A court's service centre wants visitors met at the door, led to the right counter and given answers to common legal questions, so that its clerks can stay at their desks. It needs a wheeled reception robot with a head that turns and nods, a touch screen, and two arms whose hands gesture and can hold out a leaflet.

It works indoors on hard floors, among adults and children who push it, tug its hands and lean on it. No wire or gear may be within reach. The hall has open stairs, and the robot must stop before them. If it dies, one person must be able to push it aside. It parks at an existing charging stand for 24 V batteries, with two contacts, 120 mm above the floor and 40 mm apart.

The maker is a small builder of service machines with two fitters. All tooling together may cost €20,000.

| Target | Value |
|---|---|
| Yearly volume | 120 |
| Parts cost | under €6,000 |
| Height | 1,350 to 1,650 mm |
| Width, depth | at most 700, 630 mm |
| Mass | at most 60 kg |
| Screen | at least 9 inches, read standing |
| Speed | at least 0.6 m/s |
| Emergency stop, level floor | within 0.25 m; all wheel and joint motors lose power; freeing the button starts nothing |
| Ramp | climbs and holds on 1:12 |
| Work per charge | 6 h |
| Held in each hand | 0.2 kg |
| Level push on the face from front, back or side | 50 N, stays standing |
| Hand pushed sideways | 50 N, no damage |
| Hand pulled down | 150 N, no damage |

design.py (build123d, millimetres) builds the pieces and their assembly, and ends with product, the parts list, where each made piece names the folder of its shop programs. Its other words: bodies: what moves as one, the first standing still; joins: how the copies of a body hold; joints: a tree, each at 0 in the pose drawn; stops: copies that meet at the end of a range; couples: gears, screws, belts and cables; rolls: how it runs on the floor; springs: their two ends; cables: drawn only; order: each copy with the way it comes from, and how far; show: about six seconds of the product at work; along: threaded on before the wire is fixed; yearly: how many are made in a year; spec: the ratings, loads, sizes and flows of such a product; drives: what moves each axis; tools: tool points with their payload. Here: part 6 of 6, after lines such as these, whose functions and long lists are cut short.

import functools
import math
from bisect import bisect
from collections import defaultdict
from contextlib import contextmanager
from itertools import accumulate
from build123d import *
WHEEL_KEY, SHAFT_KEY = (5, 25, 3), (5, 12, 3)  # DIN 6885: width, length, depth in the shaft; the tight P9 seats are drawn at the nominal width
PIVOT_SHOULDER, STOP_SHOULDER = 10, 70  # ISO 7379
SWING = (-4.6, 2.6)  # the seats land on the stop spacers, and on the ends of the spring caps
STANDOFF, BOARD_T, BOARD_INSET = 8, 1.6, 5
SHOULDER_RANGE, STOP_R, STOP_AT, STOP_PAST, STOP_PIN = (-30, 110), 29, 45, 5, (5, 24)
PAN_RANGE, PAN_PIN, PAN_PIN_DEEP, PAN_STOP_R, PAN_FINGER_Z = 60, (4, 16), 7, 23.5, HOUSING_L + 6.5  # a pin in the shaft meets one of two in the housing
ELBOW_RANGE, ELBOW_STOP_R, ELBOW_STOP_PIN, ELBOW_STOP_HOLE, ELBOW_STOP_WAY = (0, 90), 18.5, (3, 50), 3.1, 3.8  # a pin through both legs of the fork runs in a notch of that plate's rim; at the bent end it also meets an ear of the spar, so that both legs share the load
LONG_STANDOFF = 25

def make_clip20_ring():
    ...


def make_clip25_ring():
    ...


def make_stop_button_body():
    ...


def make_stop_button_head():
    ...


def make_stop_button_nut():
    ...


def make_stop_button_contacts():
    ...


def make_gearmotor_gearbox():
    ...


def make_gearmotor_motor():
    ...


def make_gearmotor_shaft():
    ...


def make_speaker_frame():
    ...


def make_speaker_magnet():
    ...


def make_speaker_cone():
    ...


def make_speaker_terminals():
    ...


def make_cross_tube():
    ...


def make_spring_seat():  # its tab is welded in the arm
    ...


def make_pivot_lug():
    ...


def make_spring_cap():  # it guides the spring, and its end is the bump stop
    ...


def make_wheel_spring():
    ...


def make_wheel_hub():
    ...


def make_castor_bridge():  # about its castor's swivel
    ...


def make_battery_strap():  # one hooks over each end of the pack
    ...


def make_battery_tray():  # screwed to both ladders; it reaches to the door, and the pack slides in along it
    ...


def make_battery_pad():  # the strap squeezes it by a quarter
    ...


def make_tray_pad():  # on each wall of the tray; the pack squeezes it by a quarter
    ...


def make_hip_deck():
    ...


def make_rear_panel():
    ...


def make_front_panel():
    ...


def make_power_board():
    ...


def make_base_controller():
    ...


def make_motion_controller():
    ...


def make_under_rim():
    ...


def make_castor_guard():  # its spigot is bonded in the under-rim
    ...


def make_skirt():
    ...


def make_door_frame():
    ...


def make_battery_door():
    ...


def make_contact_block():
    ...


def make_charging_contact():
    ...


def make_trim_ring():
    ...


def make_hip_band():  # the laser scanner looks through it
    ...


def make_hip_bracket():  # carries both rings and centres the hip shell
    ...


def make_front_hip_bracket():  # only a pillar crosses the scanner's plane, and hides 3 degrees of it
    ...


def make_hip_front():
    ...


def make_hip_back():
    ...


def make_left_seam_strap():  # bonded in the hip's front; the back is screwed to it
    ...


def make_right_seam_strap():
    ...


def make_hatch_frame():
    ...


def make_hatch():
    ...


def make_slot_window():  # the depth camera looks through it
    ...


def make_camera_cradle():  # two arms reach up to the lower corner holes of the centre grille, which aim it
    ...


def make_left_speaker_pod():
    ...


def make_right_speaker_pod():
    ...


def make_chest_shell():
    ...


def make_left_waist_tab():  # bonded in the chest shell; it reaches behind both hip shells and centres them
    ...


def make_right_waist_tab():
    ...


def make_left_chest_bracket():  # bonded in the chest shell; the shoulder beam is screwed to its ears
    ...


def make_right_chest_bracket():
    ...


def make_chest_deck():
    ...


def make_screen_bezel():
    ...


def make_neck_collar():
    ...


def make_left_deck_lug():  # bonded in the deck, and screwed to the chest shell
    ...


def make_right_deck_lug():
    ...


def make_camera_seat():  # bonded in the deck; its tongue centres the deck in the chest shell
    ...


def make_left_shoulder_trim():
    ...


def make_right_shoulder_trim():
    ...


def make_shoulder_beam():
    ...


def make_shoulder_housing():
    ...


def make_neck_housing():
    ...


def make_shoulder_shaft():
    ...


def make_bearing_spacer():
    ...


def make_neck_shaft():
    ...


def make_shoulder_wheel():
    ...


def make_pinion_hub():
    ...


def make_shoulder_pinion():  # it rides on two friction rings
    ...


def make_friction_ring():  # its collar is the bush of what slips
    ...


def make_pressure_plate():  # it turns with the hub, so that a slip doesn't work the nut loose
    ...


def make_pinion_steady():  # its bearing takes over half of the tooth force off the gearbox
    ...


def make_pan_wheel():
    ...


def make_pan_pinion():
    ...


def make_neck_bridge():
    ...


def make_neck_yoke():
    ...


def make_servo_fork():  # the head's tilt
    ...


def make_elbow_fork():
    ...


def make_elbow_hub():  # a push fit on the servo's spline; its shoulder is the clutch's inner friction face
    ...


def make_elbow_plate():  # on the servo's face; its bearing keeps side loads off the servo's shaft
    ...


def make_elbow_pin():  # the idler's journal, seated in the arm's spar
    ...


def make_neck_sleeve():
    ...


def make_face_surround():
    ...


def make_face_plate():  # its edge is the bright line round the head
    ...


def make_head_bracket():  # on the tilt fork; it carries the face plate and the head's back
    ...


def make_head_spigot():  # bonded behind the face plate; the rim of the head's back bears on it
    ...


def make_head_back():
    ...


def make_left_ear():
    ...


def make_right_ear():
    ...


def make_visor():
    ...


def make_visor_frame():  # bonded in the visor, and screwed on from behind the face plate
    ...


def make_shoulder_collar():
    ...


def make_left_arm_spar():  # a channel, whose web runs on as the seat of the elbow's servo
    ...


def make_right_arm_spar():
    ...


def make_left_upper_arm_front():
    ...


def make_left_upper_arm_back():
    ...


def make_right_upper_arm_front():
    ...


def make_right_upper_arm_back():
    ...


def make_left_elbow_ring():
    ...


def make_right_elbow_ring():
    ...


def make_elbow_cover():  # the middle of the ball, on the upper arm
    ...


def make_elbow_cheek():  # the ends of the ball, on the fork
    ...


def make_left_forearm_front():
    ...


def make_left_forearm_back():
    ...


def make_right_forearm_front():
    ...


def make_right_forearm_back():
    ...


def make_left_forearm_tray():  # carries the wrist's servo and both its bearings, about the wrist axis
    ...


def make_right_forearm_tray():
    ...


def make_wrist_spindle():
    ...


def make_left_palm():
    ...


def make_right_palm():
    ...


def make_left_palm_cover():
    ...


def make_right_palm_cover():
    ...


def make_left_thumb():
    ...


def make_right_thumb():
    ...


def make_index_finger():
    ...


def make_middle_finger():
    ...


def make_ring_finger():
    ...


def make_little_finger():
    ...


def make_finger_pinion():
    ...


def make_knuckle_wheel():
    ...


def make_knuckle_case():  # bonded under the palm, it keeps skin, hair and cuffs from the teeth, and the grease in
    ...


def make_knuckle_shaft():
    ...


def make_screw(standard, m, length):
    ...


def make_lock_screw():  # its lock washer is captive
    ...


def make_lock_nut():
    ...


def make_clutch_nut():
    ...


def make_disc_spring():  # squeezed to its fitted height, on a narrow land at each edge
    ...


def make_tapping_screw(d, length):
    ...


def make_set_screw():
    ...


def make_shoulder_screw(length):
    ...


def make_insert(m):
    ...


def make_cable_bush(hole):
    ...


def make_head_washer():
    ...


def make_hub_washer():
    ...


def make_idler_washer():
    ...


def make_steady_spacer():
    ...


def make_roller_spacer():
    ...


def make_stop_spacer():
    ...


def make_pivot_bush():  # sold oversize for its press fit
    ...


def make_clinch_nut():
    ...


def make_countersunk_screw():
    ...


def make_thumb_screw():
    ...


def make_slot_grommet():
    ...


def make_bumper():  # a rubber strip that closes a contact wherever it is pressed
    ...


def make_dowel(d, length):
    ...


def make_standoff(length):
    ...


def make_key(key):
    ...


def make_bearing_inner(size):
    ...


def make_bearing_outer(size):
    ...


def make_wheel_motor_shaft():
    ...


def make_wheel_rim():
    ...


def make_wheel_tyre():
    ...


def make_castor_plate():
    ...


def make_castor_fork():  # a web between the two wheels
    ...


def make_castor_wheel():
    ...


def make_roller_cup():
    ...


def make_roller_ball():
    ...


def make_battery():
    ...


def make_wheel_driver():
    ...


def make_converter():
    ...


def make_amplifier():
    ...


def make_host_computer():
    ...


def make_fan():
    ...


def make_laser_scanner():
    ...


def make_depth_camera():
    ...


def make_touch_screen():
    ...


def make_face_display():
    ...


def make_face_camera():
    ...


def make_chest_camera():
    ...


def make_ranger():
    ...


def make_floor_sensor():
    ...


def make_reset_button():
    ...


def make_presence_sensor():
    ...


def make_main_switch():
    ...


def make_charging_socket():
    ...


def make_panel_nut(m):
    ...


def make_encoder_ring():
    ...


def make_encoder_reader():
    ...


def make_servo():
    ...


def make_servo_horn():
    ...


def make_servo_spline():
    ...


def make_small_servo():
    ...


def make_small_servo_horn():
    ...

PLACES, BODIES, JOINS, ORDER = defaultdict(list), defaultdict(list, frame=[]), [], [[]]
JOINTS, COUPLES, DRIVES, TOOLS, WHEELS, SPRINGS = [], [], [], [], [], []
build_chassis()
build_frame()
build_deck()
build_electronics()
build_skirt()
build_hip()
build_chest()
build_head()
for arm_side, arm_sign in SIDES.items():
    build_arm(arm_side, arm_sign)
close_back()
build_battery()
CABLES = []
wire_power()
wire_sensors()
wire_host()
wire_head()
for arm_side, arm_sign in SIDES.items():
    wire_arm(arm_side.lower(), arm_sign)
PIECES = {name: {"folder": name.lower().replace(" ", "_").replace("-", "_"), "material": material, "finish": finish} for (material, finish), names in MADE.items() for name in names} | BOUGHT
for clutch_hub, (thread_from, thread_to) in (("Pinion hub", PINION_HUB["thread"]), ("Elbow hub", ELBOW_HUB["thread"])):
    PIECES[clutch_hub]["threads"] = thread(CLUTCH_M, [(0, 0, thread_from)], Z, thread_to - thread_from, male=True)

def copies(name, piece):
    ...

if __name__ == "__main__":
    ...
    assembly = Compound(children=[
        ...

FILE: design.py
        *copies("Wheel motor shaft", make_wheel_motor_shaft()),  # Wheel motor shaft
        *copies("Wheel key", make_key(WHEEL_KEY)),  # Wheel key
        *copies("Wheel hub", make_wheel_hub()),  # Wheel hub
        *copies("Hub washer", make_hub_washer()),  # Hub washer
        *copies("Wheel rim", make_wheel_rim()),  # Wheel rim
        *copies("Wheel tyre", make_wheel_tyre()),  # Wheel tyre
        *copies("Castor bridge", make_castor_bridge()),  # Castor bridge
        *copies("Castor plate", make_castor_plate()),  # Castor plate
        *copies("Castor fork", make_castor_fork()),  # Castor fork
        *copies("Castor wheel", make_castor_wheel()),  # Castor wheel
        *copies("Cross tube", make_cross_tube()),  # Cross tube
        *copies("Spring seat", make_spring_seat()),  # Spring seat
        *copies("Pivot lug", make_pivot_lug()),  # Pivot lug
        *copies("Pivot bush", make_pivot_bush()),  # Pivot bush
        *copies("Pivot screw", make_shoulder_screw(PIVOT_SHOULDER)),  # Pivot screw
        *copies("Spring cap", make_spring_cap()),  # Spring cap
        *copies("Wheel spring", make_wheel_spring()),  # Wheel spring
        *copies("Stop spacer", make_stop_spacer()),  # Stop spacer
        *copies("Stop screw", make_shoulder_screw(STOP_SHOULDER)),  # Stop screw
        *copies("Roller spacer", make_roller_spacer()),  # Roller spacer
        *copies("Roller cup", make_roller_cup()),  # Roller cup
        *copies("Roller ball", make_roller_ball()),  # Roller ball
        *copies("Under-rim", make_under_rim()),  # Under-rim
        *copies("Castor guard", make_castor_guard()),  # Castor guard
        *copies("Floor sensor", make_floor_sensor()),  # Floor sensor
        *copies("Bumper", make_bumper()),  # Bumper
        *copies("Battery tray", make_battery_tray()),  # Battery tray
        *copies("Battery", make_battery()),  # Battery
        *copies("Battery strap", make_battery_strap()),  # Battery strap
        *copies("Battery pad", make_battery_pad()),  # Battery pad
        *copies("Tray pad", make_tray_pad()),  # Tray pad
        *copies("Thumb screw M5x10", make_thumb_screw()),  # Thumb screw M5x10
        *copies("Battery door", make_battery_door()),  # Battery door
        *copies("Hip deck", make_hip_deck()),  # Hip deck
        *copies("Laser scanner", make_laser_scanner()),  # Laser scanner
        *copies("Wheel driver", make_wheel_driver()),  # Wheel driver
        *copies("Rear panel", make_rear_panel()),  # Rear panel
        *copies("Slot grommet", make_slot_grommet()),  # Slot grommet
        *copies("Standoff", make_standoff(STANDOFF)),  # Standoff
        *copies("Power board", make_power_board()),  # Power board
        *copies("Base controller", make_base_controller()),  # Base controller
        *copies("Host computer", make_host_computer()),  # Host computer
        *copies("Motion controller", make_motion_controller()),  # Motion controller
        *copies("Front panel", make_front_panel()),  # Front panel
        *copies("Servo converter", make_converter()),  # Servo converter
        *copies("Host converter", make_converter()),  # Host converter
        *copies("Amplifier", make_amplifier()),  # Amplifier
        *copies("Fan", make_fan()),  # Fan
        *copies("Skirt", make_skirt()),  # Skirt
        *copies("Door frame", make_door_frame()),  # Door frame
        *copies("Dock receiver", make_ranger()),  # Dock receiver
        *copies("Contact block", make_contact_block()),  # Contact block
        *copies("Charging contact", make_charging_contact()),  # Charging contact
        *copies("Hip bracket", make_hip_bracket()),  # Hip bracket
        *copies("Front hip bracket", make_front_hip_bracket()),  # Front hip bracket
        *copies("Trim ring", make_trim_ring()),  # Trim ring
        *copies("Hip band", make_hip_band()),  # Hip band
        *copies("Hip front", make_hip_front()),  # Hip front
        *copies("Slot window", make_slot_window()),  # Slot window
        *copies("Camera cradle", make_camera_cradle()),  # Camera cradle
        *copies("Depth camera", make_depth_camera()),  # Depth camera
        *copies("Left speaker pod", make_left_speaker_pod()),  # Left speaker pod
        *copies("Speaker frame", make_speaker_frame()),  # Speaker frame
        *copies("Speaker magnet", make_speaker_magnet()),  # Speaker magnet
        *copies("Speaker cone", make_speaker_cone()),  # Speaker cone
        *copies("Speaker terminals", make_speaker_terminals()),  # Speaker terminals
        *copies("Left seam strap", make_left_seam_strap()),  # Left seam strap
        *copies("Right speaker pod", make_right_speaker_pod()),  # Right speaker pod
        *copies("Right seam strap", make_right_seam_strap()),  # Right seam strap
        *copies("Chest shell", make_chest_shell()),  # Chest shell
        *copies("Left chest bracket", make_left_chest_bracket()),  # Left chest bracket
        *copies("Left waist tab", make_left_waist_tab()),  # Left waist tab
        *copies("Right chest bracket", make_right_chest_bracket()),  # Right chest bracket
        *copies("Right waist tab", make_right_waist_tab()),  # Right waist tab
        *copies("Ranger", make_ranger()),  # Ranger
        *copies("Presence sensor", make_presence_sensor()),  # Presence sensor
        *copies("Shoulder beam", make_shoulder_beam()),  # Shoulder beam
        *copies("Shoulder housing", make_shoulder_housing()),  # Shoulder housing
        *copies("Shoulder gearbox", make_gearmotor_gearbox()),  # Shoulder gearbox
        *copies("Shoulder motor shaft", make_gearmotor_shaft()),  # Shoulder motor shaft
        *copies("Shoulder motor", make_gearmotor_motor()),  # Shoulder motor
        *copies("Shoulder pinion", make_shoulder_pinion()),  # Shoulder pinion
        *copies("Pinion hub", make_pinion_hub()),  # Pinion hub
        *copies("Friction ring", make_friction_ring()),  # Friction ring
        *copies("Pressure plate", make_pressure_plate()),  # Pressure plate
        *copies("Disc spring", make_disc_spring()),  # Disc spring
        *copies("Clutch nut", make_clutch_nut()),  # Clutch nut
        *copies("Set screw", make_set_screw()),  # Set screw
        *copies("Shoulder shaft", make_shoulder_shaft()),  # Shoulder shaft
        *copies("Shaft key", make_key(SHAFT_KEY)),  # Shaft key
        *copies("Shoulder wheel", make_shoulder_wheel()),  # Shoulder wheel
        *copies("Stop pin", make_dowel(*STOP_PIN)),  # Stop pin
        *copies("Steady spacer", make_steady_spacer()),  # Steady spacer
        *copies("Pinion steady", make_pinion_steady()),  # Pinion steady
        *copies("Circlip 20", make_clip20_ring()),  # Circlip 20
        *copies("Encoder ring", make_encoder_ring()),  # Encoder ring
        *copies("Encoder reader", make_encoder_reader()),  # Encoder reader
        *copies("Neck bridge", make_neck_bridge()),  # Neck bridge
        *copies("Neck housing", make_neck_housing()),  # Neck housing
        *copies("Pan pin", make_dowel(*PAN_PIN)),  # Pan pin
        *copies("Servo", make_servo()),  # Servo
        *copies("Servo horn", make_servo_horn()),  # Servo horn
        *copies("Neck shaft", make_neck_shaft()),  # Neck shaft
        *copies("Pan wheel", make_pan_wheel()),  # Pan wheel
        *copies("Circlip 25", make_clip25_ring()),  # Circlip 25
        *copies("Pan pinion", make_pan_pinion()),  # Pan pinion
        *copies("Chest deck", make_chest_deck()),  # Chest deck
        *copies("Left deck lug", make_left_deck_lug()),  # Left deck lug
        *copies("Right deck lug", make_right_deck_lug()),  # Right deck lug
        *copies("Camera seat", make_camera_seat()),  # Camera seat
        *copies("Chest camera", make_chest_camera()),  # Chest camera
        *copies("Stop button body", make_stop_button_body()),  # Stop button body
        *copies("Stop button head", make_stop_button_head()),  # Stop button head
        *copies("Stop button nut", make_stop_button_nut()),  # Stop button nut
        *copies("Stop button contacts", make_stop_button_contacts()),  # Stop button contacts
        *copies("Neck collar", make_neck_collar()),  # Neck collar
        *copies("Touch screen", make_touch_screen()),  # Touch screen
        *copies("Screen bezel", make_screen_bezel()),  # Screen bezel
        *copies("Left shoulder trim", make_left_shoulder_trim()),  # Left shoulder trim
        *copies("Right shoulder trim", make_right_shoulder_trim()),  # Right shoulder trim
        *copies("Neck yoke", make_neck_yoke()),  # Neck yoke
        *copies("Cable bush 14", make_cable_bush(14)),  # Cable bush 14
        *copies("Neck sleeve", make_neck_sleeve()),  # Neck sleeve
        *copies("Head bracket", make_head_bracket()),  # Head bracket
        *copies("Cable bush 16", make_cable_bush(16)),  # Cable bush 16
        *copies("Head washer", make_head_washer()),  # Head washer
        *copies("Servo fork", make_servo_fork()),  # Servo fork
        *copies("Face plate", make_face_plate()),  # Face plate
        *copies("Face display", make_face_display()),  # Face display
        *copies("Long standoff", make_standoff(LONG_STANDOFF)),  # Long standoff
        *copies("Face camera", make_face_camera()),  # Face camera
        *copies("Face surround", make_face_surround()),  # Face surround
        *copies("Head spigot", make_head_spigot()),  # Head spigot
        *copies("Visor frame", make_visor_frame()),  # Visor frame
        *copies("Visor", make_visor()),  # Visor
        *copies("Head back", make_head_back()),  # Head back
        *copies("Left ear", make_left_ear()),  # Left ear
        *copies("Right ear", make_right_ear()),  # Right ear
        *copies("Shoulder collar", make_shoulder_collar()),  # Shoulder collar
        *copies("Left arm spar", make_left_arm_spar()),  # Left arm spar
        *copies("Elbow plate", make_elbow_plate()),  # Elbow plate
        *copies("Servo spline", make_servo_spline()),  # Servo spline
        *copies("Elbow hub", make_elbow_hub()),  # Elbow hub
        *copies("Elbow stop pin", make_dowel(*ELBOW_STOP_PIN)),  # Elbow stop pin
        *copies("Elbow fork", make_elbow_fork()),  # Elbow fork
        *copies("Elbow pin", make_elbow_pin()),  # Elbow pin
        *copies("Idler washer", make_idler_washer()),  # Idler washer
        *copies("Elbow cover", make_elbow_cover()),  # Elbow cover

        *copies("Left forearm tray", make_left_forearm_tray()),  # Left forearm tray
        *copies("Small servo", make_small_servo()),  # Small servo
        *copies("Small servo horn", make_small_servo_horn()),  # Small servo horn
        *copies("Wrist spindle", make_wrist_spindle()),  # Wrist spindle
        *copies("Cable bush 12", make_cable_bush(12)),  # Cable bush 12
        *copies("Left palm", make_left_palm()),  # Left palm
        *copies("Finger pinion", make_finger_pinion()),  # Finger pinion
        *copies("Left palm cover", make_left_palm_cover()),  # Left palm cover
        *copies("Knuckle wheel", make_knuckle_wheel()),  # Knuckle wheel
        *copies("Knuckle case", make_knuckle_case()),  # Knuckle case
        *copies("Index finger", make_index_finger()),  # Index finger
        *copies("Middle finger", make_middle_finger()),  # Middle finger
        *copies("Ring finger", make_ring_finger()),  # Ring finger
        *copies("Little finger", make_little_finger()),  # Little finger
        *copies("Knuckle shaft", make_knuckle_shaft()),  # Knuckle shaft
        *copies("Left thumb", make_left_thumb()),  # Left thumb
        *copies("Elbow cheek", make_elbow_cheek()),  # Elbow cheek
        *copies("Left forearm front", make_left_forearm_front()),  # Left forearm front
        *copies("Left forearm back", make_left_forearm_back()),  # Left forearm back
        *copies("Left elbow ring", make_left_elbow_ring()),  # Left elbow ring
        *copies("Left upper arm front", make_left_upper_arm_front()),  # Left upper arm front
        *copies("Left upper arm back", make_left_upper_arm_back()),  # Left upper arm back
        *copies("Right arm spar", make_right_arm_spar()),  # Right arm spar
        *copies("Right forearm tray", make_right_forearm_tray()),  # Right forearm tray
        *copies("Right palm", make_right_palm()),  # Right palm
        *copies("Right palm cover", make_right_palm_cover()),  # Right palm cover
        *copies("Right thumb", make_right_thumb()),  # Right thumb
        *copies("Right forearm front", make_right_forearm_front()),  # Right forearm front
        *copies("Right forearm back", make_right_forearm_back()),  # Right forearm back
        *copies("Right elbow ring", make_right_elbow_ring()),  # Right elbow ring
        *copies("Right upper arm front", make_right_upper_arm_front()),  # Right upper arm front
        *copies("Right upper arm back", make_right_upper_arm_back()),  # Right upper arm back
        *copies("Hatch frame", make_hatch_frame()),  # Hatch frame
        *copies("Hip back", make_hip_back()),  # Hip back
        *copies("Hatch", make_hatch()),  # Hatch
        *copies("Main switch", make_main_switch()),  # Main switch
        *copies("Charging socket", make_charging_socket()),  # Charging socket
        *copies("Reset button", make_reset_button()),  # Reset button
        *copies("Bearing 6804 inner", make_bearing_inner("6804")),  # Bearing 6804 inner
        *copies("Bearing 6804 outer", make_bearing_outer("6804")),  # Bearing 6804 outer
        *copies("Bearing 6805 inner", make_bearing_inner("6805")),  # Bearing 6805 inner
        *copies("Bearing 6805 outer", make_bearing_outer("6805")),  # Bearing 6805 outer
        *copies("Bearing F623 inner", make_bearing_inner("F623")),  # Bearing F623 inner
        *copies("Bearing F623 outer", make_bearing_outer("F623")),  # Bearing F623 outer
        *copies("Bearing F688 inner", make_bearing_inner("F688")),  # Bearing F688 inner
        *copies("Bearing F688 outer", make_bearing_outer("F688")),  # Bearing F688 outer
        *copies("Bearing 6704 inner", make_bearing_inner("6704")),  # Bearing 6704 inner
        *copies("Bearing 6704 outer", make_bearing_outer("6704")),  # Bearing 6704 outer
        *copies("Bearing 6801 inner", make_bearing_inner("6801")),  # Bearing 6801 inner
        *copies("Bearing 6801 outer", make_bearing_outer("6801")),  # Bearing 6801 outer
        *copies("Bearing spacer", make_bearing_spacer()),  # Bearing spacer
        *copies("Button screw M2.5x6", make_screw("ISO7380", 2.5, 6)),  # Button screw M2.5x6
        *copies("Button screw M2.5x8", make_screw("ISO7380", 2.5, 8)),  # Button screw M2.5x8
        *copies("Button screw M2.5x10", make_screw("ISO7380", 2.5, 10)),  # Button screw M2.5x10
        *copies("Button screw M3x6", make_screw("ISO7380", 3, 6)),  # Button screw M3x6
        *copies("Button screw M3x8", make_screw("ISO7380", 3, 8)),  # Button screw M3x8
        *copies("Button screw M3x10", make_screw("ISO7380", 3, 10)),  # Button screw M3x10
        *copies("Button screw M4x8", make_screw("ISO7380", 4, 8)),  # Button screw M4x8
        *copies("Button screw M4x10", make_screw("ISO7380", 4, 10)),  # Button screw M4x10
        *copies("Button screw M5x12", make_screw("ISO7380", 5, 12)),  # Button screw M5x12
        *copies("Button screw M5x16", make_screw("ISO7380", 5, 16)),  # Button screw M5x16
        *copies("Button screw M6x16", make_screw("ISO7380", 6, 16)),  # Button screw M6x16
        *copies("Cap screw M2x4", make_screw("ISO4762", 2, 4)),  # Cap screw M2x4
        *copies("Cap screw M2x5", make_screw("ISO4762", 2, 5)),  # Cap screw M2x5
        *copies("Cap screw M2x6", make_screw("ISO4762", 2, 6)),  # Cap screw M2x6
        *copies("Cap screw M2x8", make_screw("ISO4762", 2, 8)),  # Cap screw M2x8
        *copies("Cap screw M2x12", make_screw("ISO4762", 2, 12)),  # Cap screw M2x12
        *copies("Cap screw M2.5x20", make_screw("ISO4762", 2.5, 20)),  # Cap screw M2.5x20
        *copies("Cap screw M3x6", make_screw("ISO4762", 3, 6)),  # Cap screw M3x6
        *copies("Cap screw M3x8", make_screw("ISO4762", 3, 8)),  # Cap screw M3x8
        *copies("Cap screw M3x10", make_screw("ISO4762", 3, 10)),  # Cap screw M3x10
        *copies("Cap screw M3x12", make_screw("ISO4762", 3, 12)),  # Cap screw M3x12
        *copies("Cap screw M3x16", make_screw("ISO4762", 3, 16)),  # Cap screw M3x16
        *copies("Cap screw M3x30", make_screw("ISO4762", 3, 30)),  # Cap screw M3x30
        *copies("Cap screw M4x8", make_screw("ISO4762", 4, 8)),  # Cap screw M4x8
        *copies("Cap screw M4x10", make_screw("ISO4762", 4, 10)),  # Cap screw M4x10
        *copies("Cap screw M4x12", make_screw("ISO4762", 4, 12)),  # Cap screw M4x12
        *copies("Cap screw M4x30", make_screw("ISO4762", 4, 30)),  # Cap screw M4x30
        *copies("Cap screw M4x40", make_screw("ISO4762", 4, 40)),  # Cap screw M4x40
        *copies("Cap screw M5x8", make_screw("ISO4762", 5, 8)),  # Cap screw M5x8
        *copies("Cap screw M5x12", make_screw("ISO4762", 5, 12)),  # Cap screw M5x12
        *copies("Cap screw M6x16", make_screw("ISO4762", 6, 16)),  # Cap screw M6x16
        *copies("Cap screw M6x55", make_screw("ISO4762", 6, 55)),  # Cap screw M6x55
        *copies("Clinch nut M5", make_clinch_nut()),  # Clinch nut M5
        *copies("Countersunk screw M4x8", make_countersunk_screw()),  # Countersunk screw M4x8
        *copies("Insert M3", make_insert(3)),  # Insert M3
        *copies("Insert M4", make_insert(4)),  # Insert M4
        *copies("Lock nut M6", make_lock_nut()),  # Lock nut M6
        *copies("Lock screw M5x10", make_lock_screw()),  # Lock screw M5x10
        *copies("Panel nut M12", make_panel_nut(12)),  # Panel nut M12
        *copies("Panel nut M16", make_panel_nut(16)),  # Panel nut M16
        *copies("Panel nut M19", make_panel_nut(19)),  # Panel nut M19
        *copies("Panel nut M22", make_panel_nut(22)),  # Panel nut M22
        *copies("Tapping screw 2.9x9.5", make_tapping_screw(2.9, 9.5)),  # Tapping screw 2.9x9.5
        *copies("Tapping screw 4.8x13", make_tapping_screw(4.8, 13)),  # Tapping screw 4.8x13
    ])

product = {
    "name": "Reception service robot with arms",
    "yearly": 120,
    "pieces": PIECES,
    "bodies": dict(BODIES),
    "joins": JOINS,
    "joints": JOINTS,
    "couples": COUPLES,
    "drives": DRIVES,
    "tools": TOOLS,
    "stops": [{"joint": "suspension", "at": at, "between": ["Spring seat-1", stop]} for at, stop in zip(SWING, ("Stop spacer-1", "Spring cap-1"))],
    "springs": SPRINGS,
    "rolls": {"along": [0, -1, 0], "wheels": WHEELS},
    # Rails
    #   24 V (29.4 when full), 32 A at the peak: battery (15 Ah) with its own 40 A fuse, by two cores of 4 mm2 and an XT60. Socket and dock charge it through a diode each and a 5 A fuse.
    #   Auxiliary 24 V, 5 A fuse: behind the main switch. It feeds the host converter (12 V 5 A and 5 V 5 A), which stays on at a stop, and through 2 A the stop circuit.
    #   Stop circuit: a relay holds itself once the reset button is pressed, with one contact of the stop button in its feed and the other in its return. It feeds the coils of both drive relays and both brakes,
    #     each of which the base controller must switch on as well. A plugged charger holds the first drive relay off. Freeing the stop button starts nothing.
    #     The release knob opens both brakes by its Bowden cable, with or without power, so that the robot can be pushed; its contact, by "brake release", then breaks the stop circuit.
    #   Every two-way VH socket carries 24 V with plus on pin 1; the servos' 12 V has an XT30, which fits none of them.
    #   Drive 24 V, 30 A at the peak: behind two 40 A relays in series; 47 ohm across the second charges the capacitors first, and the rail's voltage shows a welded contact.
    #     Fuses: 10 A a wheel, 7.5 A for the shoulders, 7.5 A for the servo converter. Without power the springs brake the wheels, and the arms sink on their gears.
    #   Servo 12 V, 10 A: servo converter, by way of the motion controller, with a fuse of 4 A for each arm and 2 A each for pan and tilt; the servos' current limits add up to 8.2 A.
    # Loads, their driver or input, and the cable that reaches them
    #   wheel motors, 3.8 A, with Hall sensors: a wheel driver each (10 A peak, it brakes electrically), by "wheel motor"; fed by "wheel supply", set by the base controller through "wheel command"
    #   wheel brakes, 0.25 A: two logic-level transistors on the power board, by "wheel brake"; stop and reset buttons: the holding relay, by the cables of their names
    #   shoulder motors, 1.4 A, limited to 2.9 A, with their encoders: a bridge each on the motion controller, by "shoulder motor"; shoulder encoders: its analogue inputs, by "shoulder encoder"
    #   elbow, wrist and finger servos, limited to 1.8 + 0.9 + 0.4 A: one bus an arm from the motion controller, by "arm bus", "wrist lead" and "finger lead"
    #   pan and tilt servos, limited to 1 A each: the head's bus, by "pan servo" and "tilt servo"
    #   rangers, presence sensor, floor sensors, bumpers, dock receivers and the battery's gauge: base controller, each by the cable of its name; it reads the battery, drive, stop, dock and charger voltages by "power signals"
    #   depth and chest cameras, 3.5 W together: the host's USB sockets; scanner, screen and face display: 5 V from the host converter by a supply lead each, data and video from the host; face camera: the face display's hub
    #   fan: host converter, by "fan"; speakers: amplifier, by "speaker", which the host converter feeds by "amplifier supply"
    "cables": CABLES,
    "order": ORDER[0],
    "show": [
        {"move": {"roll": 400, "head pan": 35}, "seconds": 1.5},
        {"move": {"right shoulder": 80, "right elbow": 75, "left shoulder": 20, "left elbow": 65, "head pan": -35}, "seconds": 1.5},
        {"move": {"right wrist": 70, "left wrist": -70, "right fingers": 60, "left fingers": 45, "head pan": 0, "head tilt": 12}, "seconds": 1},
        {"move": {"right wrist": 0, "left wrist": 0, "right fingers": 0, "left fingers": 0, "head tilt": -6}, "seconds": 1},
        {"move": {"right shoulder": 0, "right elbow": 0, "left shoulder": 0, "left elbow": 0, "head tilt": 0}, "seconds": 1.5},
    ],
    "spec": {
        "size": [618, 568, 1500],
        "grams": 59000,
        "volts": 24,
        "watts": 55,
        "run_hours": 6,
        "loads": [  # a visitor pushes a hand aside, pulls it, and leans on the head
            {"on": "Left palm-1", "newtons": 50, "way": [1, 0, 0]},
            {"on": "Left palm-1", "newtons": 150, "way": [0, 0, -1]},
            {"on": "Face plate-1", "newtons": 50, "way": [1, 0, 0]},
            {"on": "Face plate-1", "newtons": 50, "way": [0, 1, 0]},
            {"on": "Face plate-1", "newtons": 50, "way": [0, -1, 0]},
        ],
    },
}
